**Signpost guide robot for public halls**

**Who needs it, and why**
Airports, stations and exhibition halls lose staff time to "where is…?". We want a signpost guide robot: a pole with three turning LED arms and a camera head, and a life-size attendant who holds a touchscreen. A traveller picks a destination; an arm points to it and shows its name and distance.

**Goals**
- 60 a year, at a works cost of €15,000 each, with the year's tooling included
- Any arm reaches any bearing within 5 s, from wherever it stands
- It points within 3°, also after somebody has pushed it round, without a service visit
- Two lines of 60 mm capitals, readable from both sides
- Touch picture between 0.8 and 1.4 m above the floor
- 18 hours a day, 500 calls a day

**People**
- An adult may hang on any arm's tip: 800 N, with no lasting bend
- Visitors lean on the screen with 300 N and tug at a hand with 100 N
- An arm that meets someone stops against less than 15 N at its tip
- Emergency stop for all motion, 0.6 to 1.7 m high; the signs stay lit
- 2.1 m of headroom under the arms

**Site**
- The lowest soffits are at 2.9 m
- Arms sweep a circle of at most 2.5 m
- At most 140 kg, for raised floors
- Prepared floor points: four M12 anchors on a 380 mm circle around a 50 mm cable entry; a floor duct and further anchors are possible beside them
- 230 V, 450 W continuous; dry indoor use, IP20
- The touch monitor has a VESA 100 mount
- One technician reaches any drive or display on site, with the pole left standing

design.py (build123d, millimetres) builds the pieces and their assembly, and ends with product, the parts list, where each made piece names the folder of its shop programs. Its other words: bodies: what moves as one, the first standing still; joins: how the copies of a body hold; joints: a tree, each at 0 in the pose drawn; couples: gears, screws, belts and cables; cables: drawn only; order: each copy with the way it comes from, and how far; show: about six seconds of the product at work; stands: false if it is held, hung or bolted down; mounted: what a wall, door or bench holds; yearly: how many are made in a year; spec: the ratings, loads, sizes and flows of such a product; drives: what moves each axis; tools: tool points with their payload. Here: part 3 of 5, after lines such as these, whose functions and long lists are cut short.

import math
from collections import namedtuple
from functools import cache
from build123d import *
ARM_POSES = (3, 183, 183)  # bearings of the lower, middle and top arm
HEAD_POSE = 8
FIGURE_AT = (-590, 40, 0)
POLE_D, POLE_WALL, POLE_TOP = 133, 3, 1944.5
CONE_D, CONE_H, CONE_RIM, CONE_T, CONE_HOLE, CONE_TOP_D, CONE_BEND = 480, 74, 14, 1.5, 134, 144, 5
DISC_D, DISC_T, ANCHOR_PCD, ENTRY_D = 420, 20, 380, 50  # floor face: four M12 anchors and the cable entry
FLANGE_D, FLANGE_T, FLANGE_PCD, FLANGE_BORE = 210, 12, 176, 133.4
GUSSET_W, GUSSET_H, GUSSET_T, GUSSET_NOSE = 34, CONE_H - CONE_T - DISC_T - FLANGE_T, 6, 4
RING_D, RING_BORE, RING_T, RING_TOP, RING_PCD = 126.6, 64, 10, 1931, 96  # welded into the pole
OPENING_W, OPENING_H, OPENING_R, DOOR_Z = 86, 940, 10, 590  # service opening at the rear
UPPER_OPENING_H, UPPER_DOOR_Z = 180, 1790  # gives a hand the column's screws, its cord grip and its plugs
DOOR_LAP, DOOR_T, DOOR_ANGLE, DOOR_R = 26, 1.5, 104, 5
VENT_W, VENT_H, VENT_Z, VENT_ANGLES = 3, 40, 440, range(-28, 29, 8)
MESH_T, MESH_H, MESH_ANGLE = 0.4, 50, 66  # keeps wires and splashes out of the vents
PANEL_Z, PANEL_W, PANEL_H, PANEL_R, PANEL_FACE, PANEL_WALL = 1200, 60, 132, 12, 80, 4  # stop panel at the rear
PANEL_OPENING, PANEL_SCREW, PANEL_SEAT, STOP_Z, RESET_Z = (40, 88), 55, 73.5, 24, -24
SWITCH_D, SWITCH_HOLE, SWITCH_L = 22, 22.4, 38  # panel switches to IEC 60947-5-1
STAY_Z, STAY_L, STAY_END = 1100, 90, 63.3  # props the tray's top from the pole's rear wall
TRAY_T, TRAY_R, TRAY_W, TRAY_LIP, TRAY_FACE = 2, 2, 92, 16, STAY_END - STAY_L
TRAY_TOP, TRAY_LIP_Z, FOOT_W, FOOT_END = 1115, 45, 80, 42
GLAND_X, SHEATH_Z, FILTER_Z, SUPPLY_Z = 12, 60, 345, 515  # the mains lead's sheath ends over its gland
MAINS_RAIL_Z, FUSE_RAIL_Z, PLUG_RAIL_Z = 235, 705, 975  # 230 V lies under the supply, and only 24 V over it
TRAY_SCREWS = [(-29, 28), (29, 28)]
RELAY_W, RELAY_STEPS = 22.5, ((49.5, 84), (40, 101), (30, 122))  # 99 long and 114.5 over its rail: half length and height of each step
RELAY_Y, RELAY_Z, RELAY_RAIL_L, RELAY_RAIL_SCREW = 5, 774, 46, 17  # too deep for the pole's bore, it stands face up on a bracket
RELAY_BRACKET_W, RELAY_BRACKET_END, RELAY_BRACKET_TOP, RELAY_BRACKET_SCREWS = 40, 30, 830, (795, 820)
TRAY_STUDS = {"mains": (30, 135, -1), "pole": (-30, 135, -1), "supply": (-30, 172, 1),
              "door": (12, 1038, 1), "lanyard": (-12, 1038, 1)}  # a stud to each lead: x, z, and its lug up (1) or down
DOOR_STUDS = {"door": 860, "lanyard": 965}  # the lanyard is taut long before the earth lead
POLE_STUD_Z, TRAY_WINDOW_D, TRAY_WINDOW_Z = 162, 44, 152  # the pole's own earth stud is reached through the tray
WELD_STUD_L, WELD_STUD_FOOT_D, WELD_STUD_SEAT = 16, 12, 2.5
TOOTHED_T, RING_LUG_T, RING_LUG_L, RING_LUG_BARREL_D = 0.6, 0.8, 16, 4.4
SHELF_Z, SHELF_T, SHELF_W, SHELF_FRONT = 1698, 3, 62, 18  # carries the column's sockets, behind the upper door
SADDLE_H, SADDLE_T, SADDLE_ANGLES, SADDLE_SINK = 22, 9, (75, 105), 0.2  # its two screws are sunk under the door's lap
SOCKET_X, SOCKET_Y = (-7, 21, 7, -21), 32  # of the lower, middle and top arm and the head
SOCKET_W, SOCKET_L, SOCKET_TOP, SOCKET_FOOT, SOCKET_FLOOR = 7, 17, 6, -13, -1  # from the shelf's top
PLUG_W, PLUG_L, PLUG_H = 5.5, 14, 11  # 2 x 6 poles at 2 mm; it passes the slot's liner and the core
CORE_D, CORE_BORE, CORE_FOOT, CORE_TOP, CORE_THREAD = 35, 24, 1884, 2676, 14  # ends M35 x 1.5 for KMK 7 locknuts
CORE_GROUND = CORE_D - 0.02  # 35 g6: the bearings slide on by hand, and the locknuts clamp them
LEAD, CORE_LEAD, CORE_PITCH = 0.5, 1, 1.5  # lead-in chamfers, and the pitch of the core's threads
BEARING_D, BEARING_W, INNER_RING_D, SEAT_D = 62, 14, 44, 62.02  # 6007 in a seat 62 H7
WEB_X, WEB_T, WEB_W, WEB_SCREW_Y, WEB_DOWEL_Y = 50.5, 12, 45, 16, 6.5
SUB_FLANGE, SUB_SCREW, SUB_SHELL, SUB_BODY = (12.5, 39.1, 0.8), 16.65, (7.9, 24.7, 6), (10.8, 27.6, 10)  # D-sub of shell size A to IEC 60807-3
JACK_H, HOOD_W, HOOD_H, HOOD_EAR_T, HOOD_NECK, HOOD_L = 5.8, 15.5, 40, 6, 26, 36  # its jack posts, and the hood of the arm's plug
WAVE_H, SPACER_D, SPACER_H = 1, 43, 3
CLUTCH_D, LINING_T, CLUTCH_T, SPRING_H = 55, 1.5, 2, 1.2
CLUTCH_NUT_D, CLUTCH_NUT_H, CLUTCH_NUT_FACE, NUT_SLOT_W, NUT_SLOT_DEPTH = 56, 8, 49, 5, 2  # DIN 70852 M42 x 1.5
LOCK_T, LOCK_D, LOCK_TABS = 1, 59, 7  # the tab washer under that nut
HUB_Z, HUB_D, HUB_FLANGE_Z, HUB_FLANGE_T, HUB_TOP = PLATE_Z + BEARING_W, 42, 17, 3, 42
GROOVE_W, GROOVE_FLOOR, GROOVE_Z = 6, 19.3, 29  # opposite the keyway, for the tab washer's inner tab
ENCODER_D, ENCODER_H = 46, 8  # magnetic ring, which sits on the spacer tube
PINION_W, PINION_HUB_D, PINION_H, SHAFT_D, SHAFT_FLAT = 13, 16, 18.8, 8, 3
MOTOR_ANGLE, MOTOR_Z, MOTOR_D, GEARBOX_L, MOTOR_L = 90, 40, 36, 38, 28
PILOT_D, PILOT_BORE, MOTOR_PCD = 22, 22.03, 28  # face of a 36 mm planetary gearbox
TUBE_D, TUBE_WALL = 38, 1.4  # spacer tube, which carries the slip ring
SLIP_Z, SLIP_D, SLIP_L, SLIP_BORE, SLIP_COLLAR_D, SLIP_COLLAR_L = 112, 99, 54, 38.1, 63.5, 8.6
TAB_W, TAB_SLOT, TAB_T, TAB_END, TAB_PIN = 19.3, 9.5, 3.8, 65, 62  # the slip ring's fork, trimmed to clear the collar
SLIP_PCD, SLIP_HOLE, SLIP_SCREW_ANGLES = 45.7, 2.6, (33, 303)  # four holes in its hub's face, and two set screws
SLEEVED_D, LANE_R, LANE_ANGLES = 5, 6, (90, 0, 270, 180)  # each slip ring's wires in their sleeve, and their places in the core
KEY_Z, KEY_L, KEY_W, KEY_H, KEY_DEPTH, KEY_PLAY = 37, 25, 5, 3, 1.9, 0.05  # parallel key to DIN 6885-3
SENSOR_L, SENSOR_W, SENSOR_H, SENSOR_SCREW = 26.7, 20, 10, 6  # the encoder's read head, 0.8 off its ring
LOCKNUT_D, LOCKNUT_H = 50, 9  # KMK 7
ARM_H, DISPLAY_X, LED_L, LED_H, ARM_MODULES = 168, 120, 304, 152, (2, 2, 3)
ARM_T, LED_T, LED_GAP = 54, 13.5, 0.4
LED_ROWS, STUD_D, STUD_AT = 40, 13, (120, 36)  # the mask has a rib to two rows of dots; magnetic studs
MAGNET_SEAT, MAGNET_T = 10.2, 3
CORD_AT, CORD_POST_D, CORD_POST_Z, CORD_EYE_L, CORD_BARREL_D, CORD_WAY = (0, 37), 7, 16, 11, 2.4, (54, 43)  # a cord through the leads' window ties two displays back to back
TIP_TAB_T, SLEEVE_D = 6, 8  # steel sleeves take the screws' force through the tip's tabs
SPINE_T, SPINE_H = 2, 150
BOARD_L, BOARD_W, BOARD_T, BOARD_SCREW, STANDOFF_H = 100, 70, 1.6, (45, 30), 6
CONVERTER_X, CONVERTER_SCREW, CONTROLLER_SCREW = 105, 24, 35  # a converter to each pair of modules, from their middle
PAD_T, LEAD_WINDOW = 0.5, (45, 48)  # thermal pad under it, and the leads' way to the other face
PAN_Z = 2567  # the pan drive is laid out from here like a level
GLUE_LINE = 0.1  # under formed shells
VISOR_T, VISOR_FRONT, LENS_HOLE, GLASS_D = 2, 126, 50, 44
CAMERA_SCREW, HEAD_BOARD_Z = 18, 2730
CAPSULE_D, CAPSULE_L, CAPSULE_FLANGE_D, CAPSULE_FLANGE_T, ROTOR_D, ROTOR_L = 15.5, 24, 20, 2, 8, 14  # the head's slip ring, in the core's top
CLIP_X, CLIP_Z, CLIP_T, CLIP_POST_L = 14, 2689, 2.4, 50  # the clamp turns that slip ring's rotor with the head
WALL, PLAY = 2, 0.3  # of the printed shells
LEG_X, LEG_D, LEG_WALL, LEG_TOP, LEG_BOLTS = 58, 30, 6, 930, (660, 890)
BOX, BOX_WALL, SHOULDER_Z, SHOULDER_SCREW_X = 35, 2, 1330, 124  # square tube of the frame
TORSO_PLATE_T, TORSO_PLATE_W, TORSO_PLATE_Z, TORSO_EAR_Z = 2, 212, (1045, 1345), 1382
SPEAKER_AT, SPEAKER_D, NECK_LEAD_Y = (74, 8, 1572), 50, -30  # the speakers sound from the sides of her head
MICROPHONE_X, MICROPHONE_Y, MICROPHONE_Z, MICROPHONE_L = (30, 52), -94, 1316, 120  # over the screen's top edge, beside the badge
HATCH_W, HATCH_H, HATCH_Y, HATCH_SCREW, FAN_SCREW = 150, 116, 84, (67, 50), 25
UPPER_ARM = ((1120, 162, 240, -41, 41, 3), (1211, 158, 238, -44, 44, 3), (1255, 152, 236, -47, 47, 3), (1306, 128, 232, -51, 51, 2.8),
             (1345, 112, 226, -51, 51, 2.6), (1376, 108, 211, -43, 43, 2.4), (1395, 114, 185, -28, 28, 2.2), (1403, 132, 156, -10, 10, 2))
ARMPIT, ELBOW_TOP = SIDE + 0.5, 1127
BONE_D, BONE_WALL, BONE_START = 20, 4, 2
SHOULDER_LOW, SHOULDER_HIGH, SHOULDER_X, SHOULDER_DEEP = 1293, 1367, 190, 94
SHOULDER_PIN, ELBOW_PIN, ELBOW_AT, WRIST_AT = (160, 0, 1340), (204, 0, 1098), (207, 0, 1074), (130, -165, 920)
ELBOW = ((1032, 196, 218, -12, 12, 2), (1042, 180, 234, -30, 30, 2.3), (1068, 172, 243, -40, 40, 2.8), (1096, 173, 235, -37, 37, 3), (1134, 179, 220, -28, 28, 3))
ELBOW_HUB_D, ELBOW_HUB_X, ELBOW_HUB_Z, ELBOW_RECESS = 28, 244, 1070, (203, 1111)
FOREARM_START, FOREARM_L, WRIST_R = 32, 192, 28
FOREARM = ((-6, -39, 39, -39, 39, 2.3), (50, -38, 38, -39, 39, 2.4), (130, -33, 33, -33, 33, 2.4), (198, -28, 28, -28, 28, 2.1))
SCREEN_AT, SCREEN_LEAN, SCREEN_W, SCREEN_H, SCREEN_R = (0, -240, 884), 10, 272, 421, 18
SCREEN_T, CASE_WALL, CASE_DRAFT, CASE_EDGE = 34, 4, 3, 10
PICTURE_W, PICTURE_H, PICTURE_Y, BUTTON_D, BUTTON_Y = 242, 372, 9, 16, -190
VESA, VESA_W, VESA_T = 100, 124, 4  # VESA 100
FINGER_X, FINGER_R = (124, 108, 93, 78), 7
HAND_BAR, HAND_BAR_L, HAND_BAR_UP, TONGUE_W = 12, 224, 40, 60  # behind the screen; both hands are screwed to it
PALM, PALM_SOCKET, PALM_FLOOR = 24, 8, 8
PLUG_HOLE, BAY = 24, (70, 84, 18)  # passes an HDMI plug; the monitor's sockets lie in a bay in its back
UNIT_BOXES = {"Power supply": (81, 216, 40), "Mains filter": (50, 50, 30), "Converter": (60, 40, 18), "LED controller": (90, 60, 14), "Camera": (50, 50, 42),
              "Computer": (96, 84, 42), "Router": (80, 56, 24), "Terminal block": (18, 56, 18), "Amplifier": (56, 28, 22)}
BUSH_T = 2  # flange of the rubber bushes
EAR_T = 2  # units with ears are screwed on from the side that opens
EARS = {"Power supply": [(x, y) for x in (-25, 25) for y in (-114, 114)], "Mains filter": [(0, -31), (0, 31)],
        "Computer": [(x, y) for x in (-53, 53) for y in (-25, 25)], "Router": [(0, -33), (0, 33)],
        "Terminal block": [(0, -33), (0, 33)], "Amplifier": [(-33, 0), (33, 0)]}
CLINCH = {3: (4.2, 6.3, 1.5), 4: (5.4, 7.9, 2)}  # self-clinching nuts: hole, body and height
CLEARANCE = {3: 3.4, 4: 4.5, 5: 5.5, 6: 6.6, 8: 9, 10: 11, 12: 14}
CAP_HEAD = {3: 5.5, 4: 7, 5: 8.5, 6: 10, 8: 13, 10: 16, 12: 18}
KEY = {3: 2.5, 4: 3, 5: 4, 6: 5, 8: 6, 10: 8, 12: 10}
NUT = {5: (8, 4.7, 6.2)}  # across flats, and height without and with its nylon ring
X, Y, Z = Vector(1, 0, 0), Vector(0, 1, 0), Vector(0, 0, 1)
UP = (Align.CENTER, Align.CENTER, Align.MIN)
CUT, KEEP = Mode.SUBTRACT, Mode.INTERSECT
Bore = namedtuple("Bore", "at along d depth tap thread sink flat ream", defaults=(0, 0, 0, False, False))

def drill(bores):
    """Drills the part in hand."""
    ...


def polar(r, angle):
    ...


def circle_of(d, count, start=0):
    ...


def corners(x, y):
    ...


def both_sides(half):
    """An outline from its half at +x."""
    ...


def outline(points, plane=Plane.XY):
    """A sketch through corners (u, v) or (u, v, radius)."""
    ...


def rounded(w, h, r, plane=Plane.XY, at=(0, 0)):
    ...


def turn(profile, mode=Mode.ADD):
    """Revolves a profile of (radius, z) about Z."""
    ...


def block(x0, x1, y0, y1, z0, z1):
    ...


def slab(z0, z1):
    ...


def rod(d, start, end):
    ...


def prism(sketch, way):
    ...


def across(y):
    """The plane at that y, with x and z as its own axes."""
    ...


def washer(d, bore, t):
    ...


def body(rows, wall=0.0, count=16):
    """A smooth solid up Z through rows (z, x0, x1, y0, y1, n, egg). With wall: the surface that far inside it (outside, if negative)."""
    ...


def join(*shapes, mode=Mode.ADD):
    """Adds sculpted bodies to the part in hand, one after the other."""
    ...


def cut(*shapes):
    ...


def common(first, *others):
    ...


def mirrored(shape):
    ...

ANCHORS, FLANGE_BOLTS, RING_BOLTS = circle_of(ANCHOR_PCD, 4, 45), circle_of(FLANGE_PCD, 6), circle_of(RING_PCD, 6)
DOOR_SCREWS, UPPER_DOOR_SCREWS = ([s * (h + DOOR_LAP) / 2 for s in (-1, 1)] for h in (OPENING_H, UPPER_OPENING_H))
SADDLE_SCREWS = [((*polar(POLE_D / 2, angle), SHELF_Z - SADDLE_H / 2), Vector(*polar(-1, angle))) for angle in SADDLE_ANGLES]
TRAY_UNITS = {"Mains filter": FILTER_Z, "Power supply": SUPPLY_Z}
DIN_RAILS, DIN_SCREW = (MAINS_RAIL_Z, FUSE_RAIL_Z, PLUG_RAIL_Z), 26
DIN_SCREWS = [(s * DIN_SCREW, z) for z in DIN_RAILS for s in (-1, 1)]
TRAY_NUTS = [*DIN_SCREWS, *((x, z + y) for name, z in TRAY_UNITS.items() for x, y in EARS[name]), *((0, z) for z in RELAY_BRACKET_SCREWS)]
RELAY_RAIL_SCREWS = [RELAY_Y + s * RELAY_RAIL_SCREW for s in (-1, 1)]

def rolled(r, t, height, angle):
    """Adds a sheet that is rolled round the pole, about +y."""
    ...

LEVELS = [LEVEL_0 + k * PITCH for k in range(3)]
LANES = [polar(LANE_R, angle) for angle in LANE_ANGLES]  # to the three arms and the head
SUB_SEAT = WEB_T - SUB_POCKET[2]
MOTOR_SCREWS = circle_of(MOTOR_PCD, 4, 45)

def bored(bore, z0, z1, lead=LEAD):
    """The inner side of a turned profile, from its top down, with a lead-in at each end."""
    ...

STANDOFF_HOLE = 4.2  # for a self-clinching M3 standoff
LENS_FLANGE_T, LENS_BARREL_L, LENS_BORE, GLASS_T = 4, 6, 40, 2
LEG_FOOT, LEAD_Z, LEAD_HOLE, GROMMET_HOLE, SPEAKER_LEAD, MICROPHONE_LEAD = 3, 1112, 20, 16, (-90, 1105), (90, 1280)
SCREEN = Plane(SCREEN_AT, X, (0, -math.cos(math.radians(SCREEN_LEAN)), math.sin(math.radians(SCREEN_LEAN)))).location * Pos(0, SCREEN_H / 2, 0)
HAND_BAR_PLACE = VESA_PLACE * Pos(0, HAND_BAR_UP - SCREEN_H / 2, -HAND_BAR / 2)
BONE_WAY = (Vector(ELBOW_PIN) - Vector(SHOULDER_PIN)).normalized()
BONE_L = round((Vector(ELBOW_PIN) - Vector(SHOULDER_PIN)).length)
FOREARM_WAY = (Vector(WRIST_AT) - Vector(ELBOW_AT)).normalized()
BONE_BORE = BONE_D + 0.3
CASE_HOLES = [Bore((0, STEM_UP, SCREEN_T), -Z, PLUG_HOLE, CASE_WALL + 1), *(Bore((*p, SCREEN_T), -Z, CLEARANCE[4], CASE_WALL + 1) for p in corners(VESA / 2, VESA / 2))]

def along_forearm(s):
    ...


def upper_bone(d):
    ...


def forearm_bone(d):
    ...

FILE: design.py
def shoulder_outline(grow, y, root=ARMPIT):
    low, high, out = SHOULDER_LOW - grow, SHOULDER_HIGH + grow, SHOULDER_X + grow
    return outline([(root, low), (out - 8, low, 6), (out + 3, SHOULDER_Z + 6, 50), (out - 12, high, 14), (root, high)], across(y))


def bone_boss(grow, root):
    """Backs the bone's socket, inside the upper arm."""
    return block(root, SHOULDER_X + 1 + grow, -15 - grow, 15 + grow, SHOULDER_LOW - grow, SHOULDER_Z + grow)


def make_arm_bone():
    return washer(BONE_D, BONE_D - 2 * BONE_WALL, BONE_L)


@cache
def make_left_shoulder():
    """Its square stub plugs into the shoulder bar."""
    size = BOX - 2 * BOX_WALL - 0.5
    with BuildPart() as part:
        extrude(shoulder_outline(0, SHOULDER_DEEP / 2), SHOULDER_DEEP)
        fillet([e for e in part.edges() if abs(abs(e.center().Y) - SHOULDER_DEEP / 2) < 0.01 and e.center().X > ARMPIT + 1], 4)
        add(bone_boss(0, ARMPIT))
        add(rod(30, (166, -SHOULDER_DEEP / 2 - 3, SHOULDER_Z + 2), (166, SHOULDER_DEEP / 2 + 3, SHOULDER_Z + 2)))
        extrude(rounded(size, size, 2, Plane.YZ.offset(ARMPIT), (0, SHOULDER_Z)), -42)
        chamfer(part.edges().group_by(Axis.X)[0], 1)
        add([prism(shoulder_outline(-4, s * BOX / 2, ARMPIT - 1), s * (SHOULDER_DEEP - BOX - 6) / 2 * Y) for s in (-1, 1)] + [upper_bone(BONE_BORE)], mode=CUT)
        drill([Bore((SHOULDER_SCREW_X, size / 2, SHOULDER_Z), -Y, 6, 13, flat=True)])
    return part.part


@cache
def make_left_upper_arm():
    with BuildPart() as panel:
        join(prism(rounded(24, 44, 3, across(-20), (165, 1240)), -40 * Y), block(181, 182.5, -60, -20, ELBOW_TOP - 1, 1262))  # with the seam beside it
        cut(body(UPPER_ARM, 0.8))
    with BuildPart() as part:
        join(common(body(UPPER_ARM), block(ARMPIT, 300, -90, 90, ELBOW_TOP, 1450)))
        cut(common(body(UPPER_ARM, WALL), block(ARMPIT + WALL, 300, -90, 90, ELBOW_TOP + 4, SHOULDER_LOW - 4)))
        cut(common(body(UPPER_ARM, WALL), block(ARMPIT - 1, 300, -90, 90, SHOULDER_LOW + 4, 1450)))
        cut(prism(shoulder_outline(PLAY, 90, ARMPIT - 1.2), -180 * Y), bone_boss(PLAY, SHOULDER_X - 20), panel.part, upper_bone(BONE_BORE + PLAY))
        join(rod(10, (152, -12, 1272), (152, -36, 1272)))
        drill([Bore((218, 0, ELBOW_TOP), Z, 6, 5)])
    return part.part


@cache
def make_left_elbow():
    cuff = Plane(along_forearm(FOREARM_START), z_dir=FOREARM_WAY)
    with BuildPart() as room:
        join(common(body(ELBOW, 2.5, 12), slab(1038, ELBOW_TOP - 3)))
        cut(cuff * slab(-3, 60), rod(BONE_D + 6, Vector(ELBOW_PIN) - BONE_WAY * 40, Vector(ELBOW_PIN) + BONE_WAY * 3), rod(BONE_D + 6, along_forearm(BONE_START - 3), along_forearm(40)))
    with BuildPart() as recess:
        join(prism(rounded(20, 22, 4, across(-20), ELBOW_RECESS), -30 * Y))
        cut(body(ELBOW, 1, 12))
    with BuildPart() as part:
        join(common(body(ELBOW, 0, 12), slab(1000, ELBOW_TOP)))
        cut(recess.part)
        join(rod(68, along_forearm(4), along_forearm(FOREARM_START + 2)), rod(ELBOW_HUB_D, (ELBOW_HUB_X - 14, 0, ELBOW_HUB_Z), (ELBOW_HUB_X, 0, ELBOW_HUB_Z)))
        cut(cuff * slab(0, 60), room.part, upper_bone(BONE_BORE), forearm_bone(BONE_BORE))
        drill([Bore((199, s * 19.5, ELBOW_TOP), -Z, 8, 4, flat=True) for s in (-1, 1)])  # let the powder out
    return part.part


def make_forearm():
    with BuildPart() as part:
        join(common(body(FOREARM, 0, 8), slab(0, FOREARM_L)), common(body(FOREARM, -0.8, 8), block(-11, 11, -60, 60, 3, FOREARM_L - 3)))
        cut(common(body(FOREARM, WALL, 8), slab(4, FOREARM_L - 4)), rod(BONE_BORE + PLAY, (0, 0, -1), (0, 0, FOREARM_L + 1)))
    return part.part

@cache
def make_left_hand():
    """The fingers pass under the screen and curl up in front of it, and the palm goes over the hand bar's end; joints are (x, up the screen, out of it)."""
    spot = lambda x, up, out: (SCREEN * Pos(x, up - SCREEN_H / 2, out)).position
    end = FOREARM_START + FOREARM_L
    wrist, r, bar, socket = along_forearm(end + 7), FINGER_R, HAND_BAR_L / 2, HAND_BAR / 2 + PLAY
    digits = [([spot(x + 6, -7, -54), spot(x + 3, -9.5, -25), spot(x, -9, 4), spot(x - 3, 3, 10.5), spot(x - 5, 15, 9)][:3 if x == FINGER_X[0] else 5], r) for x in FINGER_X]
    digits.append(([spot(146, 26, -60), spot(150, 18, -35), spot(147, 12, -10)], r + 1.5))
    with BuildPart() as part:
        join(Solid.make_sphere(WRIST_R, Plane(wrist, z_dir=FOREARM_WAY)))
        for joints, radius in digits:
            join(rod(2 * radius + 5, wrist + (joints[0] - wrist) * 0.2, joints[0]), Solid.make_sphere(radius + 3.5, Plane(joints[0])))
            for a, b in zip(joints, joints[1:]):
                join(rod(2 * radius - 1.6, a, b), Solid.make_sphere(radius + 0.2, Plane(b)))
        join(SCREEN * Pos(0, -SCREEN_H / 2, 0) * prism(rounded(FINGER_X[0] - FINGER_X[-1] + 4, 8, 3, Plane.XY.offset(-52), ((FINGER_X[0] + FINGER_X[-1]) / 2 + 3, -9)), 50 * Z))  # the web between the fingers
        join(HAND_BAR_PLACE * prism(rounded(PALM, PALM, 5, Plane.YZ.offset(bar - PALM_SOCKET), (0, -3)), (PALM_SOCKET + PALM) * X))
        cut(Plane(along_forearm(end), z_dir=FOREARM_WAY) * slab(-60, 0), forearm_bone(BONE_BORE))
        cut(*(HAND_BAR_PLACE * tool for tool in (block(0, bar, -socket, socket, -socket, socket), rod(CLEARANCE[5], (0, 0, 0), (bar + PALM, 0, 0)),
                                                 rod(11, (bar + PALM_FLOOR, 0, 0), (2 * bar, 0, 0)))))
    return part.part


def make_right_shoulder():
    return mirrored(make_left_shoulder())


def make_right_upper_arm():
    return mirrored(make_left_upper_arm())


def make_right_elbow():
    return mirrored(make_left_elbow())


def make_right_hand():
    return mirrored(make_left_hand())


def case_block(inset, below=0):
    """The screen case's outside, or what lies that far within it; rim at z = 0, back upward."""
    grow = below * math.tan(math.radians(CASE_DRAFT)) - inset
    with BuildPart() as part:
        extrude(rounded(SCREEN_W + 2 * grow, SCREEN_H + 2 * grow, SCREEN_R + grow, Plane.XY.offset(-below)), SCREEN_T - inset + below, taper=CASE_DRAFT)
        fillet(part.edges().group_by(Axis.Z)[-1], CASE_EDGE - inset)
    return part.part


def make_screen_case():
    with BuildPart() as part:
        add(case_block(0))
        add(case_block(CASE_WALL), mode=CUT)
        drill(CASE_HOLES)
    return part.part


# ================================================================ bought parts
STANDARDS = {"Cap screw": "ISO4762", "Countersunk screw": "ISO10642", "Button screw": "ISO7380", "Set screw": "ISO4026",
             "Tapping screw": "TAPPING", "Shell screw": "WOOD", "Self-locking nut": "ISO7040", "Washer": "ISO7089", "Dowel": "ISO2338", "Insert": "INSERT",
             "Standoff": "STANDOFF", "Earth stud": "STUD", "Lanyard stud": "STUD", "Magnet": "MAGNET", "Cable gland": "GLAND", "Clinch nut": "CLINCH"}
UNIT_THREADS = {name: [(-x, 0), (x, 0)] for name, x in (("Converter", CONVERTER_SCREW), ("LED controller", CONTROLLER_SCREW), ("Camera", CAMERA_SCREW))}
RAIL_DEVICES = {"Breaker": (GLAND_X, 36, MAINS_RAIL_Z), "Fuse block": (-22, 37, FUSE_RAIL_Z), "Return block": (29, 19, FUSE_RAIL_Z),
                "Data coupler": (-31, 18, PLUG_RAIL_Z), "Plug block": (10, 60, PLUG_RAIL_Z)}  # place along its DIN rail, width, and that rail
DEVICE_H, DIN_W, DIN_H, DIN_L = 82, 35, 7.5, 82  # EN 60715 top-hat rail
MOTOR_THREADS = [Bore((*p, 0), Z, 3, 6, flat=True) for p in MOTOR_SCREWS]
SLIP_THREADS = [Bore((*polar(SLIP_COLLAR_D / 2, angle), 4), Vector(*polar(-1, angle)), 4, 13, flat=True) for angle in SLIP_SCREW_ANGLES]
SENSOR_THREADS = [Bore((0, s * SENSOR_SCREW, 0), -X, 3, 9, flat=True) for s in (-1, 1)]
CORD_THREAD = [Bore((*CORD_AT, CORD_POST_Z), Z, 3, 6, flat=True)]
CLIP_POST_THREADS = [Bore((0, 0, 0), Z, 3, 8, flat=True), Bore((0, 0, CLIP_POST_L), -Z, 3, 8, flat=True)]
STAY_THREADS = [Bore((0, 0, 0), Z, 5, 12, flat=True), Bore((0, 0, STAY_L), -Z, 5, 12, flat=True)]
JACK_THREADS = [Bore((0, 0, 0), -Z, 3, 6), Bore((0, 0, JACK_H), -Z, 3, 5, flat=True)]  # its stud, and its socket
WELD_STUD_THREAD = [Bore((0, 0, WELD_STUD_SEAT), Z, 5, WELD_STUD_L)]
MONITOR_THREADS = [Bore((*p, CASE_WALL - SCREEN_T), Z, 4, 8, flat=True) for p in corners(VESA / 2, VESA / 2)]


def unit_threads(name):
    return [Bore((*p, 0), Z, 3, 6, flat=True) for p in UNIT_THREADS[name]]


def ear_screw(name):
    return 4 if name in TRAY_UNITS else 3


def hexagon(flats, z0, z1, mode=Mode.ADD):
    with BuildSketch(Plane.XY.offset(z0)) as sketch:
        RegularPolygon(flats / 2, 6, major_radius=False)
    extrude(sketch.sketch, z1 - z0, mode=mode)


@cache
def make_standard(name):
    """A screw, nut, pin or the like, by its name and size."""
    kind, _, size = name.rpartition(" ")
    d, length = [*map(float, size.lstrip("M").split("x")), 0][:2]
    r, standard = d / 2, STANDARDS[kind]
    shank = [(0, -length), (r - 0.12 * d, -length), (r, 0.12 * d - length)]
    with BuildPart() as part:
        if standard == "ISO4762":
            turn([*shank, (r, 0), (CAP_HEAD[d] / 2, 0), (CAP_HEAD[d] / 2, 0.9 * d), (CAP_HEAD[d] / 2 - 0.1 * d, d), (0, d)])
            hexagon(KEY[d], 0.45 * d, d, CUT)
        elif standard == "ISO10642":
            turn([*shank, (r, -0.62 * d), (1.12 * d, 0), (0, 0)])
            hexagon(0.64 * d, -0.44 * d, 0, CUT)
        elif standard == "ISO7380":
            turn([*shank, (r, 0), (0.95 * d, 0), (0.95 * d, 0.08 * d), (0.86 * d, 0.22 * d), (0.39 * d, 0.55 * d), (0, 0.55 * d)])
            hexagon(0.62 * d, 0.22 * d, d, CUT)
        elif standard == "ISO4026":
            turn([*shank, (r, 0), (0, 0)])
            hexagon(r, -0.45 * d, 0, CUT)
        elif standard == "TAPPING":
            turn([(0, -length), (0.1 * d, -length), (r, 0.8 * d - length), (r, 0), (0.95 * d, 0), (0.95 * d, 0.48 * d), (0.62 * d, 0.83 * d), (0, 0.83 * d)])
        elif standard == "WOOD":
            turn([(0, -length), (0.05 * d, -length), (r, 1.2 * d - length), (r, -r), (d, 0), (0, 0)])
        elif standard == "ISO7040":
            flats, steel, top = NUT[d]
            hexagon(flats, 0, steel)
            turn([(0, steel), (0.47 * flats, steel), (0.4 * flats, top), (0, top)])
            Hole(r)
        elif standard == "ISO7089":
            add(washer(2 * d, d + 0.3, 0.2 * d))
        elif standard == "INSERT":
            turn([(r, 0), (r, -length), (r + 0.5, -length), (r + 0.5, 0)])
        elif standard == "CLINCH":
            hole, across_body, height = CLINCH[d]
            turn([(r, -0.9), (hole / 2, -0.9), (hole / 2, 0), (across_body / 2, 0), (across_body / 2, height), (r, height)])
        elif standard == "STANDOFF":
            add(washer(STANDOFF_HOLE, d, length))
        elif standard == "GLAND":
            turn([(4.2, -8), (r, -8), (r, 0), (9.5, 0), (9.5, 3.5), (7.6, 3.5), (7.6, 5.5), (10.6, 5.5), (10.6, 19), (7.6, 25), (4.2, 25)])
        else:
            lead = min(0.1 * d, 0.2 if standard == "MAGNET" else 0.4)
            turn([(0, 0), (r - lead, 0), (r, lead), (r, length - lead), (r - lead, length), (0, length)])
    return part.part


def make_unit(name):
    """A boxed unit that stands on its mounting face."""
    w, h, t = UNIT_BOXES[name]
    with BuildPart() as part:
        extrude(rounded(w, h, 6 if name == "Computer" else 1.5), t)
        if name in ("Power supply", "Converter", "Computer", "Amplifier"):
            add([block(x - 1.5, x + 1.5, -0.36 * h, 0.36 * h, t - 3, t) for x in range(-int(w / 2 - 8) // 7 * 7 + 7, int(w / 2 - 6), 7)], mode=CUT)
        if name == "Camera":
            turn([(0, t), (18, t), (18, t + 26), (14, t + 26), (14, t + 23), (0, t + 25)])
        if name == "LED controller":
            add(block(-w / 2 + 4, w / 2 - 4, -h / 2 + 10, h / 2 - 10, 8, t), mode=CUT)
        if name in EARS:
            m, (x, y) = ear_screw(name), EARS[name][-1]
            extrude(rounded(max(2 * (x + m + 1), w - 8), max(2 * (y + m + 1), h - 8), 1.5), EAR_T)
            drill([Bore((*p, EAR_T), -Z, CLEARANCE[m], EAR_T + 1) for p in EARS[name]])
        else:
            drill(unit_threads(name))
    return part.part


def make_rail_device(name):
    w = RAIL_DEVICES[name][1]
    with BuildPart() as part:
        steps = both_sides([(DIN_W / 2, DIN_H), (DIN_W / 2, 4), (DEVICE_H / 2, 4), (DEVICE_H / 2, 48), (22, 48), (22, 66), (6, 66), (4, 70)])
        extrude(outline(steps, Plane.YZ), w / 2, both=True)
        if name == "Plug block":  # the seams between its five plugs
            add([block(x - 0.5, x + 0.5, -DEVICE_H, DEVICE_H, 30, 70) for x in (-18, -6, 6, 18)], mode=CUT)
    return part.part


def make_stop_relay():
    """Its plug-in terminals lie on the steps at both ends."""
    stairs = [p for (half, top), foot in zip(RELAY_STEPS, (4, *(top for _, top in RELAY_STEPS))) for p in ((half, foot), (half, top))]
    with BuildPart() as part:
        extrude(outline(both_sides([(DIN_W / 2, DIN_H), (DIN_W / 2, 4), *stairs]), Plane.YZ), RELAY_W / 2, both=True)
    return part.part


def din_rail(length, screw):
    with BuildPart() as part:
        hat = both_sides([(12.5, 1), (12.5, DIN_H), (DIN_W / 2, DIN_H), (DIN_W / 2, DIN_H - 1), (13.5, DIN_H - 1), (13.5, 0)])
        extrude(outline(hat, Plane.YZ), length / 2, both=True)
        drill([Bore((s * screw, 0, 1), -Z, CLEARANCE[4], 2) for s in (-1, 1)])
    return part.part


def make_din_rail():
    return din_rail(DIN_L, DIN_SCREW)


def make_relay_rail():
    return din_rail(RELAY_RAIL_L, RELAY_RAIL_SCREW)


def make_weld_stud():
    """As welded: its foot has melted to the pole's bore, whose axis runs along y."""
    foot, top, bore = WELD_STUD_FOOT_D / 2, WELD_STUD_SEAT + WELD_STUD_L, POLE_D / 2 - POLE_WALL
    with BuildPart() as part:
        turn([(0, 0), (foot, 0), (foot, WELD_STUD_SEAT), (2.5, WELD_STUD_SEAT), (2.5, top - LEAD), (2.5 - LEAD, top), (0, top)])
        with Locations((0, 0, bore)):
            Cylinder(bore, 4 * foot, rotation=(90, 0, 0), mode=KEEP)
    return part.part


def make_toothed_washer():
    with BuildPart() as part:
        add(washer(10, 5.3, TOOTHED_T))
        with PolarLocations(5, 8):
            Box(2.4, 1.4, TOOTHED_T, align=UP, mode=CUT)
    return part.part


def make_ring_lug():
    """Its barrel points along x."""
    r, neck = RING_LUG_BARREL_D / 2, RING_LUG_L - 7
    with BuildPart() as part:
        Cylinder(4.5, RING_LUG_T, align=UP)
        add([block(0, neck + 1, -r + 0.4, r - 0.4, 0, RING_LUG_T), rod(2 * r, (neck, 0, r + 0.1), (RING_LUG_L, 0, r + 0.1))])
        Hole(5.3 / 2)
    return part.part


def make_cord_eye():
    """Its barrel points along x."""
    r = CORD_BARREL_D / 2
    with BuildPart() as part:
        Cylinder(CORD_POST_D / 2, RING_LUG_T, align=UP)
        add([block(0, 6, 0.3 - r, r - 0.3, 0, RING_LUG_T), rod(2 * r, (5, 0, r + 0.1), (CORD_EYE_L, 0, r + 0.1))])
        Hole(CLEARANCE[3] / 2)
    return part.part


def make_riser_socket():
    """Its flange lies on z = 0, and a latch at each end springs out under the shelf."""
    half, catch = SOCKET_L / 2, -SHELF_T - 0.1
    with BuildPart() as part:
        add(block(-SOCKET_W / 2, SOCKET_W / 2, -half, half, SOCKET_FOOT, SOCKET_TOP))
        Box(SOCKET_W + 2, SOCKET_L + 2, 1, align=UP)
        gap = [(half - 2, SOCKET_FOOT + 1.5), (half - 0.8, SOCKET_FOOT + 1.5), (half - 0.8, catch), (half, catch), (half, catch + 1), (half - 2, catch + 1)]
        barb = [(half, catch), (half + 0.6, catch), (half, catch - 3)]
        for s in (-1, 1):
            for shape, mode in ((gap, CUT), (barb, Mode.ADD)):
                extrude(outline([(s * y, z) for y, z in shape], Plane.YZ), SOCKET_W / 2, both=True, mode=mode)
        extrude(plug_outline(0.03), PLUG_H, mode=CUT)
    return part.part


def plug_outline(grow=0.0):
    """One corner is cut off, as a key."""
    x, y = PLUG_W / 2 + grow, PLUG_L / 2 + grow
    return outline([(-x, -y), (x, -y), (x, y - 1.5), (x - 1.5, y), (-x, y)], Plane.XY.offset(SOCKET_FLOOR))


def make_ring_plug():
    with BuildPart() as part:
        extrude(plug_outline(), PLUG_H)
    return part.part


def sub_shell(grow, z):
    """The D of the socket's shell, which keys the plug."""
    x, y = SUB_SHELL[0] / 2 + grow, SUB_SHELL[1] / 2 + grow
    slant = 2 * x * math.tan(math.radians(10))
    return outline([(u, v, 2.4 + grow) for u, v in ((-x, -y), (x, slant - y), (x, y - slant), (-x, y))], Plane.XY.offset(z))


def make_root_socket():
    """Its flange stands on z = 0."""
    with BuildPart() as part:
        extrude(rounded(*SUB_FLANGE[:2], 1), SUB_FLANGE[2])
        extrude(sub_shell(0, SUB_FLANGE[2]), SUB_SHELL[2])
        extrude(rounded(*SUB_BODY[:2], 2.8), -SUB_BODY[2])
        drill([Bore((0, s * SUB_SCREW, SUB_FLANGE[2]), -Z, 3.1, 2) for s in (-1, 1)])
    return part.part


def make_root_plug():
    """Its hood stands on the jack posts at z = 0."""
    with BuildPart() as part:
        extrude(rounded(HOOD_W, HOOD_H, 4), HOOD_EAR_T)
        extrude(rounded(HOOD_W, HOOD_NECK, 4), HOOD_L)
        extrude(sub_shell(0.6, 0), 0.2 - JACK_H)
        extrude(sub_shell(0.1, -JACK_H), SUB_SHELL[2] + 0.1, mode=CUT)
        drill([Bore((0, s * SUB_SCREW, HOOD_EAR_T), -Z, CLEARANCE[3], HOOD_EAR_T + 1) for s in (-1, 1)])
    return part.part


def make_jack_post():
    stud, socket = JACK_THREADS
    with BuildPart() as part:
        hexagon(5, 0, JACK_H)
        add(rod(stud.d, (0, 0, 0), (0, 0, -stud.depth)))
        drill([socket])
    return part.part


def make_gland_nut():
    with BuildPart() as part:
        hexagon(19, 0, 4)
        Hole(8)
    return part.part


def panel_switch(head):
    """Its bezel stands on the panel's face at z = 0."""
    r = SWITCH_D / 2
    with BuildPart() as part:
        turn([(0, -SWITCH_L), (r - 1, -SWITCH_L), (r - 1, -14), (r, -13), (r, 0), (14.5, 0), *head])
    return part.part


def make_stop_button():
    return panel_switch([(14.5, 9), (11, 9), (11, 18), (20, 18), (20, 28, 4), (8, 32), (0, 32)])


def make_reset_button():
    return panel_switch([(14.5, 7, 2), (10.5, 7), (10.5, 6), (0, 6)])


def make_switch_nut():
    with BuildPart() as part:
        hexagon(26, 0, 4)
        Hole(SWITCH_D / 2)
    return part.part


def make_vent_mesh():
    with BuildPart() as part:
        rolled(POLE_D / 2 - GLUE_LINE - MESH_T, MESH_T, MESH_H, MESH_ANGLE)
    return part.part


def make_tray_stay():
    with BuildPart() as part:
        hexagon(8, 0, STAY_L)
        drill(STAY_THREADS)
    return part.part


def grommet(hole, grip, slit=False):
    r = hole / 2
    with BuildPart() as part:
        turn([(r - 3, 2), (r + 2, 2, 1), (r + 2, 0), (r, 0), (r, -grip), (r + 0.7, -grip), (r - 0.5, -grip - 2), (r - 3, -grip - 2)])
        if slit:
            add(block(0, hole, -0.2, 0.2, -grip - 2, 2), mode=CUT)
    return part.part


def make_grommet():
    return grommet(GROMMET_HOLE, TORSO_PLATE_T)


def make_long_grommet():
    """It is slit, and goes round the monitor's leads once their plugs are through."""
    return grommet(PLUG_HOLE, TORSO_PLATE_T + BOX, True)


def bush(tube, holes, slit=True):
    """A rubber plug that is squeezed into a tube's end; holes are (diameter, x, y). Slits let the leads in from the side, with their plugs on."""
    r = tube / 2 + 0.3
    with BuildPart() as part:
        turn([(0, BUSH_T), (r + 2.5, BUSH_T), (r + 2.5, 0), (r, 0), (r, -8), (r - 1, -10), (0, -10)])
        add([rod(d, (x, y, -11), (x, y, 3)) for d, x, y in holes], mode=CUT)
        if slit:
            add([Pos(x, y) * Rot(0, 0, math.degrees(math.atan2(y, x))) * block(0, tube, -0.2, 0.2, -11, 3) for _, x, y in holes], mode=CUT)
    return part.part


def make_core_bush():
    return bush(CORE_BORE, [(CAPSULE_D - 0.4, 0, 0)], False)


def make_core_grip():
    """It goes in upside down, once the column is wired, and carries the weight of the slip rings' leads."""
    return bush(CORE_BORE, [(SLEEVED_D, x, -y) for x, y in LANES])


def make_leg_grip():
    return bush(LEG_D - 2 * LEG_WALL, [(8, 0, 0)])


def make_capsule_body():
    """Its flange lies on z = 0."""
    r, bore, top = CAPSULE_D / 2, ROTOR_D / 2 + 0.03, CAPSULE_FLANGE_T
    with BuildPart() as part:
        turn([(0, -CAPSULE_L), (r - LEAD, -CAPSULE_L), (r, LEAD - CAPSULE_L), (r, 0), (CAPSULE_FLANGE_D / 2, 0), (CAPSULE_FLANGE_D / 2, top), (bore, top), (bore, -10), (0, -10)])
    return part.part


def make_capsule_rotor():
    r, top = ROTOR_D / 2, CAPSULE_FLANGE_T + ROTOR_L
    with BuildPart() as part:
        turn([(0, -9.97), (r, -9.97), (r, top - LEAD), (r - LEAD, top), (0, top)])
    return part.part


def make_clip_post():
    with BuildPart() as part:
        hexagon(5.5, 0, CLIP_POST_L)
        drill(CLIP_POST_THREADS)
    return part.part


def make_cable_clamp():
    seat = CLIP_POST_L - WEB_X
    with BuildPart() as part:
        Cylinder(ROTOR_D / 2 + CLIP_T / 2, 9)
        add(block(0, CLIP_X + 4.5, seat, seat + CLIP_T, -4.5, 4.5))
        Hole(ROTOR_D / 2)
        drill([Bore((CLIP_X, seat + CLIP_T, 0), -Y, CLEARANCE[3], CLIP_T + 1)])
    return part.part


def make_thermal_pad():
    with BuildPart() as part:
        with BuildSketch():
            Rectangle(*UNIT_BOXES["Converter"][:2])
            with Locations(*UNIT_THREADS["Converter"]):
                Circle(2, mode=CUT)
        extrude(amount=PAD_T)
    return part.part


def make_tab_sleeve():
    return washer(SLEEVE_D, 5.3, TIP_TAB_T)


def slotted_nut(thread, d, height, face):
    with BuildPart() as part:
        turn([(thread / 2, 0), (face / 2, 0), (d / 2, 2), (d / 2, height), (thread / 2, height)])
        with PolarLocations(d / 2, 4):
            Box(2 * NUT_SLOT_DEPTH, NUT_SLOT_W, height, align=UP, mode=CUT)
    return part.part


def make_locknut():
    return slotted_nut(CORE_D, LOCKNUT_D, LOCKNUT_H, INNER_RING_D)


def make_clutch_nut():
    return slotted_nut(HUB_D, CLUTCH_NUT_D, CLUTCH_NUT_H, CLUTCH_NUT_FACE)


def make_tab_washer():
    """Its inner tab lies in the hub's groove. Once the slip is set, the outer tab that meets one of the nut's slots is bent up into it."""
    floor, half, key = CLUTCH_NUT_D / 2 - NUT_SLOT_DEPTH + 0.05, NUT_SLOT_W / 2 - 0.1, GROOVE_W / 2 - 0.05
    with BuildPart() as part:
        add(washer(CLUTCH_NUT_FACE, HUB_D + 0.1, LOCK_T))
        add(block(-HUB_D / 2 - 1, -GROOVE_FLOOR - 0.1, -key, key, 0, LOCK_T))
        add([Rot(0, 0, 360 * k / LOCK_TABS) * block(HUB_D / 2 + 1, LOCK_D / 2, -half, half, 0, LOCK_T) for k in range(1, LOCK_TABS)])
        bent = [(HUB_D / 2 + 1, 0), (floor + LOCK_T, 0, 1.5), (floor + LOCK_T, 4), (floor, 4), (floor, LOCK_T, 0.5), (HUB_D / 2 + 1, LOCK_T)]
        extrude(outline(bent, Plane.XZ), half, both=True)
    return part.part


def make_lining():
    return washer(CLUTCH_D, HUB_D + 0.2, LINING_T)


def make_parallel_key():
    with BuildPart() as part:
        with BuildSketch():
            SlotOverall(KEY_L, KEY_W)
        extrude(amount=KEY_H)
    return part.part


def make_encoder_ring():
    with BuildPart() as part:
        turn([(ENCODER_D / 2, 0), (ENCODER_D / 2, ENCODER_H), *bored(TUBE_D + 0.05, 0, ENCODER_H, 0.3)])
    return part.part


def raceway(play):
    r, middle = INNER_RING_D / 2 + play, BEARING_W / 2
    return [(r, middle - 3), (r - 1.5, middle - 1.5), (r - 1.5, middle + 1.5), (r, middle + 3)]


def make_inner_ring():
    with BuildPart() as part:
        turn([(INNER_RING_D / 2, 0), *raceway(0), (INNER_RING_D / 2, BEARING_W), *bored(CORE_D, 0, BEARING_W, 1)])
    return part.part


def make_outer_ring():
    """With the balls and both seals."""
    r, inner, land, w = BEARING_D / 2, INNER_RING_D / 2 + 0.03, 27.2, BEARING_W
    with BuildPart() as part:
        turn([(inner, 0.6), (land, 0.6), (land, 0), (r - 0.6, 0), (r, 0.6), (r, w - 0.6), (r - 0.6, w), (land, w), (land, w - 0.6), (inner, w - 0.6), *raceway(0.03)[::-1]])
    return part.part


def make_wave_spring():
    return washer(BEARING_D - 1, 51, WAVE_H)


def make_disc_spring():
    inner, outer = HUB_D / 2 + 0.2, CLUTCH_D / 2 - 0.2
    with BuildPart() as part:
        turn([(outer, 0), (outer - 0.6, 0), (inner, 0.3), (inner, SPRING_H), (inner + 0.6, SPRING_H), (outer, SPRING_H - 0.3)])
    return part.part


def motor(gearbox, length):
    r = MOTOR_D / 2
    with BuildPart() as part:
        turn([(SHAFT_D / 2 + 0.05, 8), (SHAFT_D / 2 + 0.05, -2), (PILOT_D / 2, -2), (PILOT_D / 2, 0), (r, 0), (r, gearbox), (r - 1, gearbox), (r - 1, gearbox + 1),
              (r, gearbox + 1), (r, gearbox + length - 1), (r - 1, gearbox + length), (0, gearbox + length), (0, 8)])
        drill(MOTOR_THREADS)
    return part.part


def make_gearmotor():
    return motor(GEARBOX_L, MOTOR_L)


def make_pan_motor():
    return motor(GEARBOX_L - 7, MOTOR_L - 4)


def make_motor_shaft():
    with BuildPart() as part:
        turn([(0, -20), (SHAFT_D / 2 - 0.5, -20), (SHAFT_D / 2, -19.5), (SHAFT_D / 2, 8), (0, 8)])
        add(block(SHAFT_FLAT, SHAFT_D, -SHAFT_D, SHAFT_D, -20, -2), mode=CUT)
    return part.part


def make_slip_ring_hub():
    top = SLIP_L
    with BuildPart() as part:
        turn([(SLIP_COLLAR_D / 2, 0), (SLIP_COLLAR_D / 2, SLIP_COLLAR_L - 0.5), (26, SLIP_COLLAR_L - 0.5), (26, top - 6), (29, top - 6), (29, top), *bored(SLIP_BORE, 0, top)])
        drill([*SLIP_THREADS, *(Bore((*p, 0), Z, SLIP_HOLE, 4, flat=True) for p in circle_of(SLIP_PCD, 4, 45))])
    return part.part


def make_slip_ring_housing():
    """Its fork, toward +x, straddles a screw's head in the upper plate."""
    r, top = SLIP_D / 2, SLIP_L
    with BuildPart() as part:
        turn([(26.05, SLIP_COLLAR_L), (r - 1, SLIP_COLLAR_L), (r, SLIP_COLLAR_L + 1), (r, top - 1), (r - 1, top), (29.05, top), (29.05, top - 6.03), (26.05, top - 6.03)])
        add(block(r - 10, TAB_END, -TAB_W / 2, TAB_W / 2, top, top + TAB_T))
        extrude(rounded(4 * TAB_SLOT, TAB_SLOT, 4.5, Plane.XY.offset(top), (TAB_PIN + 1.5 * TAB_SLOT, 0)), TAB_T, mode=CUT)
    return part.part


def make_encoder_head():
    with BuildPart() as part:
        extrude(outline([(0, -SENSOR_W / 2), (0, SENSOR_W / 2), (-14, SENSOR_W / 2), (-SENSOR_L, 4), (-SENSOR_L, -4), (-14, -SENSOR_W / 2)]), SENSOR_H / 2, both=True)
        drill(SENSOR_THREADS)
    return part.part


def make_led_module():
    """Its face looks to +z; its four magnetic studs stand on z = 0."""
    face, half = (ARM_T - SPINE_T) / 2, (LED_H - LED_GAP) / 2
    back, pitch = face - LED_T, LED_H / LED_ROWS
    louvres = [p for k in range(1, LED_ROWS) for y in [LED_H / 2 - k * pitch] for p in ((y + 1.2, face), (y, face - 0.2), (y - 1.2, face))]
    with BuildPart() as part:
        extrude(outline([(-half, back), (half, back), (half, face), *louvres, (-half, face)], Plane.YZ), (LED_L - LED_GAP) / 2, both=True)
        extrude(rounded(LED_L - 16, LED_H - 16, 4, Plane.XY.offset(back)), 9, mode=CUT)
        add([*(rod(STUD_D, (*p, 0), (*p, back + 9)) for p in corners(*STUD_AT)), *(block(-12, 12, y - 5, y + 5, back, back + 9) for y in (-48, 48)),
             rod(CORD_POST_D, (*CORD_AT, CORD_POST_Z), (*CORD_AT, back + 9))])
        drill([*(Bore((*p, 0), Z, MAGNET_SEAT, MAGNET_T, flat=True) for p in corners(*STUD_AT)), *CORD_THREAD])
    return part.part


def make_lens_glass():
    with BuildPart() as part:
        Cylinder(GLASS_D / 2, GLASS_T, align=UP)
    return part.part


def make_touch_monitor():
    w, h = SCREEN_W - 2 * CASE_WALL - 2, SCREEN_H - 2 * CASE_WALL - 2
    with BuildPart() as part:
        extrude(rounded(w, h, SCREEN_R - CASE_WALL - 1), -3)
        extrude(rounded(w - 14, h - 14, 8), CASE_WALL - SCREEN_T)
        extrude(rounded(PICTURE_W + 2.4, PICTURE_H + 2.4, 5.2, at=(0, PICTURE_Y)), -6, mode=CUT)
        extrude(rounded(*BAY[:2], 4, Plane.XY.offset(CASE_WALL - SCREEN_T), (0, BAY[1] / 2 - PLUG_HOLE / 2)), BAY[2], mode=CUT)
        drill([*MONITOR_THREADS, Bore((0, BUTTON_Y, 0), -Z, BUTTON_D, 2, flat=True)])
    return part.part


def make_display_panel():
    with BuildPart() as part:
        extrude(rounded(PICTURE_W, PICTURE_H, 4, Plane.XY.offset(-0.3), (0, PICTURE_Y)), -5.7)
    return part.part


def make_home_button():
    with BuildPart() as part:
        turn([(0, -2), (BUTTON_D / 2, -2), (BUTTON_D / 2, 0.5), (3, 0.5), (2.5, 0), (0, 0)])
    return part.part


def make_speaker():
    r = SPEAKER_D / 2
    with BuildPart() as part:
        turn([(0, 2), (7, 4), (r - 4, 0), (r, 0), (r, 4), (r - 4, 5), (13, 13), (15, 13), (15, 22), (0, 22)])
    return part.part


def make_microphones():
    with BuildPart() as part:
        Box(MICROPHONE_L, 14, 6, align=UP)
    return part.part


def make_fan():
    with BuildPart() as part:
        extrude(rounded(60, 60, 4), 15)
        add(washer(57, 24, 15), mode=CUT)
        with PolarLocations(20, 7):
            Box(19, 9, 1, align=UP, rotation=(0, 0, 20))
        drill([Bore((*p, 15), -Z, 4.3, 16) for p in corners(FAN_SCREW, FAN_SCREW)])
    return part.part


# ================================================================ places, and the order of assembly
# Every screw of the joints and arms goes in with medium thread locker, which is not listed among the joins
# Only the screws of the displays' cords go in dry: thread locker can crack the polycarbonate that holds them
PLACES, BODIES, JOINS, HOLDS, LUGS, MOUNTED = {}, {"frame": []}, [], {}, {}, []
HERE, FLIP, TO_KEY, FIGURE = Location(), Rot(180, 0, 0), Rot(0, 0, 90), Pos(*FIGURE_AT)
ARM_NAMES = ("lower arm", "middle arm", "top arm")
LEVEL_PLACES = [Pos(0, 0, z) * Rot(0, 0, angle) for z, angle in zip(LEVELS, ARM_POSES)]
HEAD_PLACE = Rot(0, 0, HEAD_POSE)
PAN_PLACE = HEAD_PLACE * Pos(0, 0, PAN_Z)
ROOT_PLACE = Plane((WEB_X + SUB_SEAT, 0, 0), Y, X).location  # of the socket at an arm's root, from the middle of its level
JACK_X = WEB_X + SUB_SEAT + SUB_FLANGE[2]


def facing(at, way):
    """A place whose z points that way."""
    return Plane(at, z_dir=way).location


def turned_by(place, way):
    return (place * Pos(way)).position - place.position


def numbers(vector):
    return [round(v, 4) for v in vector]

class Bench:
    """Lists the steps that build one unit, in the unit's own frame."""

    def __init__(self, frame=HERE, body="frame"):
        self.frame, self.body, self.steps = frame, body, []

    def aside(self, frame=HERE, body=None):
        return Bench(self.frame * frame, body or self.body)

    def copies(self, name, places, body=None):
        known = PLACES.setdefault(name, [])
        names = [f"{name}-{len(known) + k + 1}" for k in range(len(places))]
        known += [self.frame * place for place in places]
        BODIES.setdefault(body or self.body, []).extend(names)
        return names

    def step(self, names, way, travel):
        self.steps.append({"put": names, "from": numbers(turned_by(self.frame, way)), "travel": travel} if self.steps else {"put": names})
        return names

    def put(self, name, place=HERE, way=Z, travel=60, body=None, join=()):
        """One copy; join: (other copy, kind of join) pairs."""
        copy = self.step(self.copies(name, [place], body), way, travel)[0]
        JOINS.extend([copy, other, kind] for other, kind in join)
        return copy

    def tuck(self, name, place, moves, join=()):
        """One copy that goes in round a corner; its moves are listed from its place outward."""
        copy = self.copies(name, [place])[0]
        self.steps.append({"put": [copy], "path": [numbers(turned_by(self.frame, move)) for move in moves]})
        JOINS.extend([copy, other, kind] for other, kind in join)

    def key(self, z):
        """A parallel key, tapped into its seat in the core."""
        self.put("Parallel key", Plane((0, CORE_GROUND / 2 - KEY_DEPTH, z), Z, Y).location, Y, 10, "frame")

    def fasten(self, name, spots, way, travel=None, join=()):
        """Screws, nuts or pins that all come from that way."""
        names = self.copies(name, [facing(p, way) for p in spots])
        JOINS.extend([copy, other, kind] for copy in names for other, kind in join)
        return self.step(names, way, travel or float(name.rpartition("x")[2] if "x" in name else 10) + 6)

    def mount(self, name, unit, way, travel):
        """Puts in what was built aside."""
        self.steps.append({"group": name, "steps": unit.steps})
        self.steps.append({"put": ["@" + name], "from": numbers(turned_by(self.frame, way)), "travel": travel})

    def thread_in(self, name, unit, moves):
        """Puts in what was built aside, round a corner."""
        self.steps.append({"group": name, "steps": unit.steps})
        self.steps.append({"put": ["@" + name], "path": [numbers(turned_by(self.frame, move)) for move in moves]})

    def unit(self, name, place, plate, travel=60):
        """A boxed unit, screwed on from behind a plate of that thickness."""
        way = turned_by(place, Z)
        self.put(name, place, way, travel)
        self.fasten("Button screw M3x6", [(place * Pos(*p, -plate)).position for p in UNIT_THREADS[name]], -way)

    def eared(self, name, place, travel=60):
        """A boxed unit, screwed on through its ears."""
        way = turned_by(place, Z)
        self.put(name, place, way, travel)
        self.fasten(f"Button screw M{ear_screw(name)}x6", [(place * Pos(*p, EAR_T)).position for p in EARS[name]], way, travel + 20)

    def lug(self, label, at, way, tail, earth=True):
        """One lead on a stud, with its barrel toward tail. A toothed washer under an earth lug bites the metal."""
        stack = [("Toothed washer", TOOTHED_T), ("Ring lug", RING_LUG_T)] if earth else [("Lanyard eye", RING_LUG_T)]
        LUGS[label] = tuple(Vector(at) + way * (earth * TOOTHED_T + RING_LUG_BARREL_D / 2 + 0.1) + tail * RING_LUG_L)
        for piece, height in (*stack, ("Washer M5", 1), ("Self-locking nut M5", 0)):
            self.put(piece, Plane(at, tail, way).location, way, 20)
            at = Vector(at) + way * height

    def stud(self, plate, lead, at, way, thickness, tail):
        """A stud that is clinched into a plate from behind, and the one lead that it holds."""
        earth = lead != "lanyard"
        self.put("Earth stud M5x16" if earth else "Lanyard stud M5x16", facing(at, way), -way, 20, join=[(plate, "press")])
        self.lug((plate, lead), Vector(at) + way * thickness, way, tail, earth)

    def board(self, place, plate):
        """A drive board on standoffs, which are pressed in from the far face of the plate."""
        way = turned_by(place, Z)
        posts = self.copies("Standoff M3x6", [place * Pos(*p, 0) for p in corners(*BOARD_SCREW)])
        JOINS.extend([post, plate, "press"] for post in self.step(posts, -way, 12))
        self.put("Drive board", place * Pos(0, 0, STANDOFF_H), way, 30)
        self.fasten("Button screw M3x6", [(place * Pos(*p, STANDOFF_H + BOARD_T)).position for p in corners(*BOARD_SCREW)], way)

    def bearing(self, z, way, turning, seat=None):
        rings = self.copies("Bearing inner ring", [Pos(0, 0, z)], "frame") + self.copies("Bearing outer ring", [Pos(0, 0, z)], turning)
        JOINS.extend([[rings[1], seat, "glue"]] if seat else [])  # retaining compound
        return self.step(rings, way, 20 if seat else self.off_core(z))

    def off_core(self, z=0):
        """How far a piece at that height slides to leave the core."""
        return round(CORE_TOP - self.frame.position.Z - z + 10)


def build_tray(site):
    tray, on_tray = site.aside(), lambda x, z: Plane((x, TRAY_FACE, z), -X, Y).location
    plate = tray.put("Electrical tray")
    tray.fasten("Clinch nut M4", [(x, TRAY_FACE - TRAY_T, z) for x, z in TRAY_NUTS], -Y, join=[(plate, "press")])
    for lead, (x, z, up) in TRAY_STUDS.items():
        tray.stud(plate, lead, (x, TRAY_FACE - TRAY_T, z), Y, TRAY_T, up * Z)
    tray.fasten("Cable gland M16", [(s * GLAND_X, 0, DISC_T + TRAY_T) for s in (-1, 1)], Z)
    tray.step(tray.copies("Gland nut", [Pos(s * GLAND_X, 0, DISC_T - 4) * Rot(0, 0, 30) for s in (-1, 1)]), -Z, 12)
    rails = {z: tray.put("DIN rail", on_tray(0, z), Y) for z in DIN_RAILS}
    tray.fasten("Button screw M4x6", [(x, TRAY_FACE + 1, z) for x, z in DIN_SCREWS], Y)
    for name, (x, _, z) in RAIL_DEVICES.items():
        tray.put(name, on_tray(x, z), Y, 80, join=[(rails[z], "clamp")])
    ledge, on_ledge = tray.aside(), Pos(0, RELAY_Y, RELAY_Z) * Rot(0, 0, 90)
    bracket = ledge.put("Relay bracket")
    ledge.fasten("Clinch nut M4", [(0, y, RELAY_Z - TRAY_T) for y in RELAY_RAIL_SCREWS], -Z, join=[(bracket, "press")])
    rail = ledge.put("Relay rail", on_ledge)
    ledge.fasten("Button screw M4x6", [(0, y, RELAY_Z + 1) for y in RELAY_RAIL_SCREWS], Z)
    tray.mount("relay bracket", ledge, Y, 80)
    tray.fasten("Button screw M4x6", [(0, TRAY_FACE + TRAY_T, z) for z in RELAY_BRACKET_SCREWS], Y)
    tray.put("Stop relay", on_ledge, Y, 80, join=[(rail, "clamp")])
    for name, z in TRAY_UNITS.items():
        tray.eared(name, on_tray(0, z), 100)
    tray.put("Tray stay", Plane((0, TRAY_FACE, STAY_Z), Z, Y).location, Y, 20)
    tray.fasten("Cap screw M5x10", [(0, TRAY_FACE - TRAY_T, STAY_Z)], -Y)
    site.mount("wired tray", tray, Z, 40)
    site.fasten("Cap screw M5x10", [(*p, DISC_T + TRAY_T) for p in TRAY_SCREWS], Z)


def build_pole(site):
    MOUNTED.append(site.put("Base disc"))  # four M12 anchors hold it; they are left with the floor
    build_tray(site)
    pole = site.aside()  # TIG fillet welds
    flange = pole.put("Pole flange", Pos(0, 0, DISC_T))
    tube = pole.put("Pole tube", join=[(flange, "weld")])
    gussets = [pole.put("Gusset", place * Pos(POLE_D / 2, GUSSET_T / 2, DISC_T + FLANGE_T) * Rot(90, 0, 0), turned_by(place, X), join=[(flange, "weld"), (tube, "weld")])
               for place in (Rot(0, 0, 30 + 60 * k) for k in range(6))]
    pole.put("Top ring", Pos(0, 0, RING_TOP - RING_T), join=[(tube, "weld")])
    wall = Vector(0, POLE_WALL - POLE_D / 2, POLE_STUD_Z)
    pole.put("Earth weld stud", Plane(wall, X, Y).location, Y, POLE_D, join=[(tube, "weld")])  # shot on through the service opening
    site.mount("pole", pole, Z, TRAY_TOP + 20)
    site.lug((tube, "pole"), wall + WELD_STUD_SEAT * Y, Y, -Z)
    site.fasten("Cap screw M10x30", [(*p, DISC_T + FLANGE_T) for p in FLANGE_BOLTS], Z)
    site.put("Foot cone", Pos(0, 0, CONE_H - CONE_T) * FLIP, Z, POLE_TOP + 10, join=[(gusset, "rests") for gusset in gussets])
    site.fasten("Button screw M5x12", [(0, POLE_D / 2, STAY_Z)], Y)
    panel = site.aside(Pos(0, 0, PANEL_Z))
    panel.put("Stop panel")
    for name, z in (("Stop button", STOP_Z), ("Reset button", RESET_Z)):
        panel.put(name, facing((0, PANEL_FACE, z), Y), Y, SWITCH_L + 10)
        panel.fasten("Switch nut", [(0, PANEL_FACE - PANEL_WALL, z)], -Y, SWITCH_L + 10)
    site.mount("stop panel", panel, Y, 50)
    site.fasten("Cap screw M4x10", [(0, PANEL_SEAT, PANEL_Z + s * PANEL_SCREW) for s in (-1, 1)], Y, 25)
    shelf = site.aside()
    deck = shelf.put("Socket shelf")
    for at, way in SADDLE_SCREWS:
        shelf.fasten("Insert M3x6", [Vector(at) + way * (POLE_WALL + 0.1)], -way, join=[(deck, "press")])  # set hot
    for x in SOCKET_X:
        shelf.put("Riser socket", Pos(x, SOCKET_Y, SHELF_Z), Z, 30, join=[(deck, "snap")])
    site.thread_in("socket shelf", shelf, [-5 * Y, (UPPER_DOOR_Z - SHELF_Z) * Z, POLE_D * Y])
    for at, way in SADDLE_SCREWS:
        site.fasten("Countersunk screw M3x8", [Vector(at) + way * SADDLE_SINK], -way)


def build_doors(site):
    door, skin = site.aside(), POLE_D / 2 + DOOR_T
    sheet = door.put("Service door", Pos(0, 0, DOOR_Z))
    for lead, z in DOOR_STUDS.items():
        door.stud(sheet, lead, (0, skin, z), -Y, DOOR_T + 0.2, -Z)  # what lies on the door bridges its curve
    for s in (-1, 1):
        door.put("Vent mesh", Pos(0, 0, DOOR_Z + s * VENT_Z), -Y, 40, join=[(sheet, "glue")])
    site.mount("door", door, Y, 60)
    site.fasten("Button screw M4x6", [(0, skin, DOOR_Z + z) for z in DOOR_SCREWS], Y)
    site.put("Upper door", Pos(0, 0, UPPER_DOOR_Z), Y)
    site.fasten("Button screw M4x6", [(0, skin, UPPER_DOOR_Z + z) for z in UPPER_DOOR_SCREWS], Y)
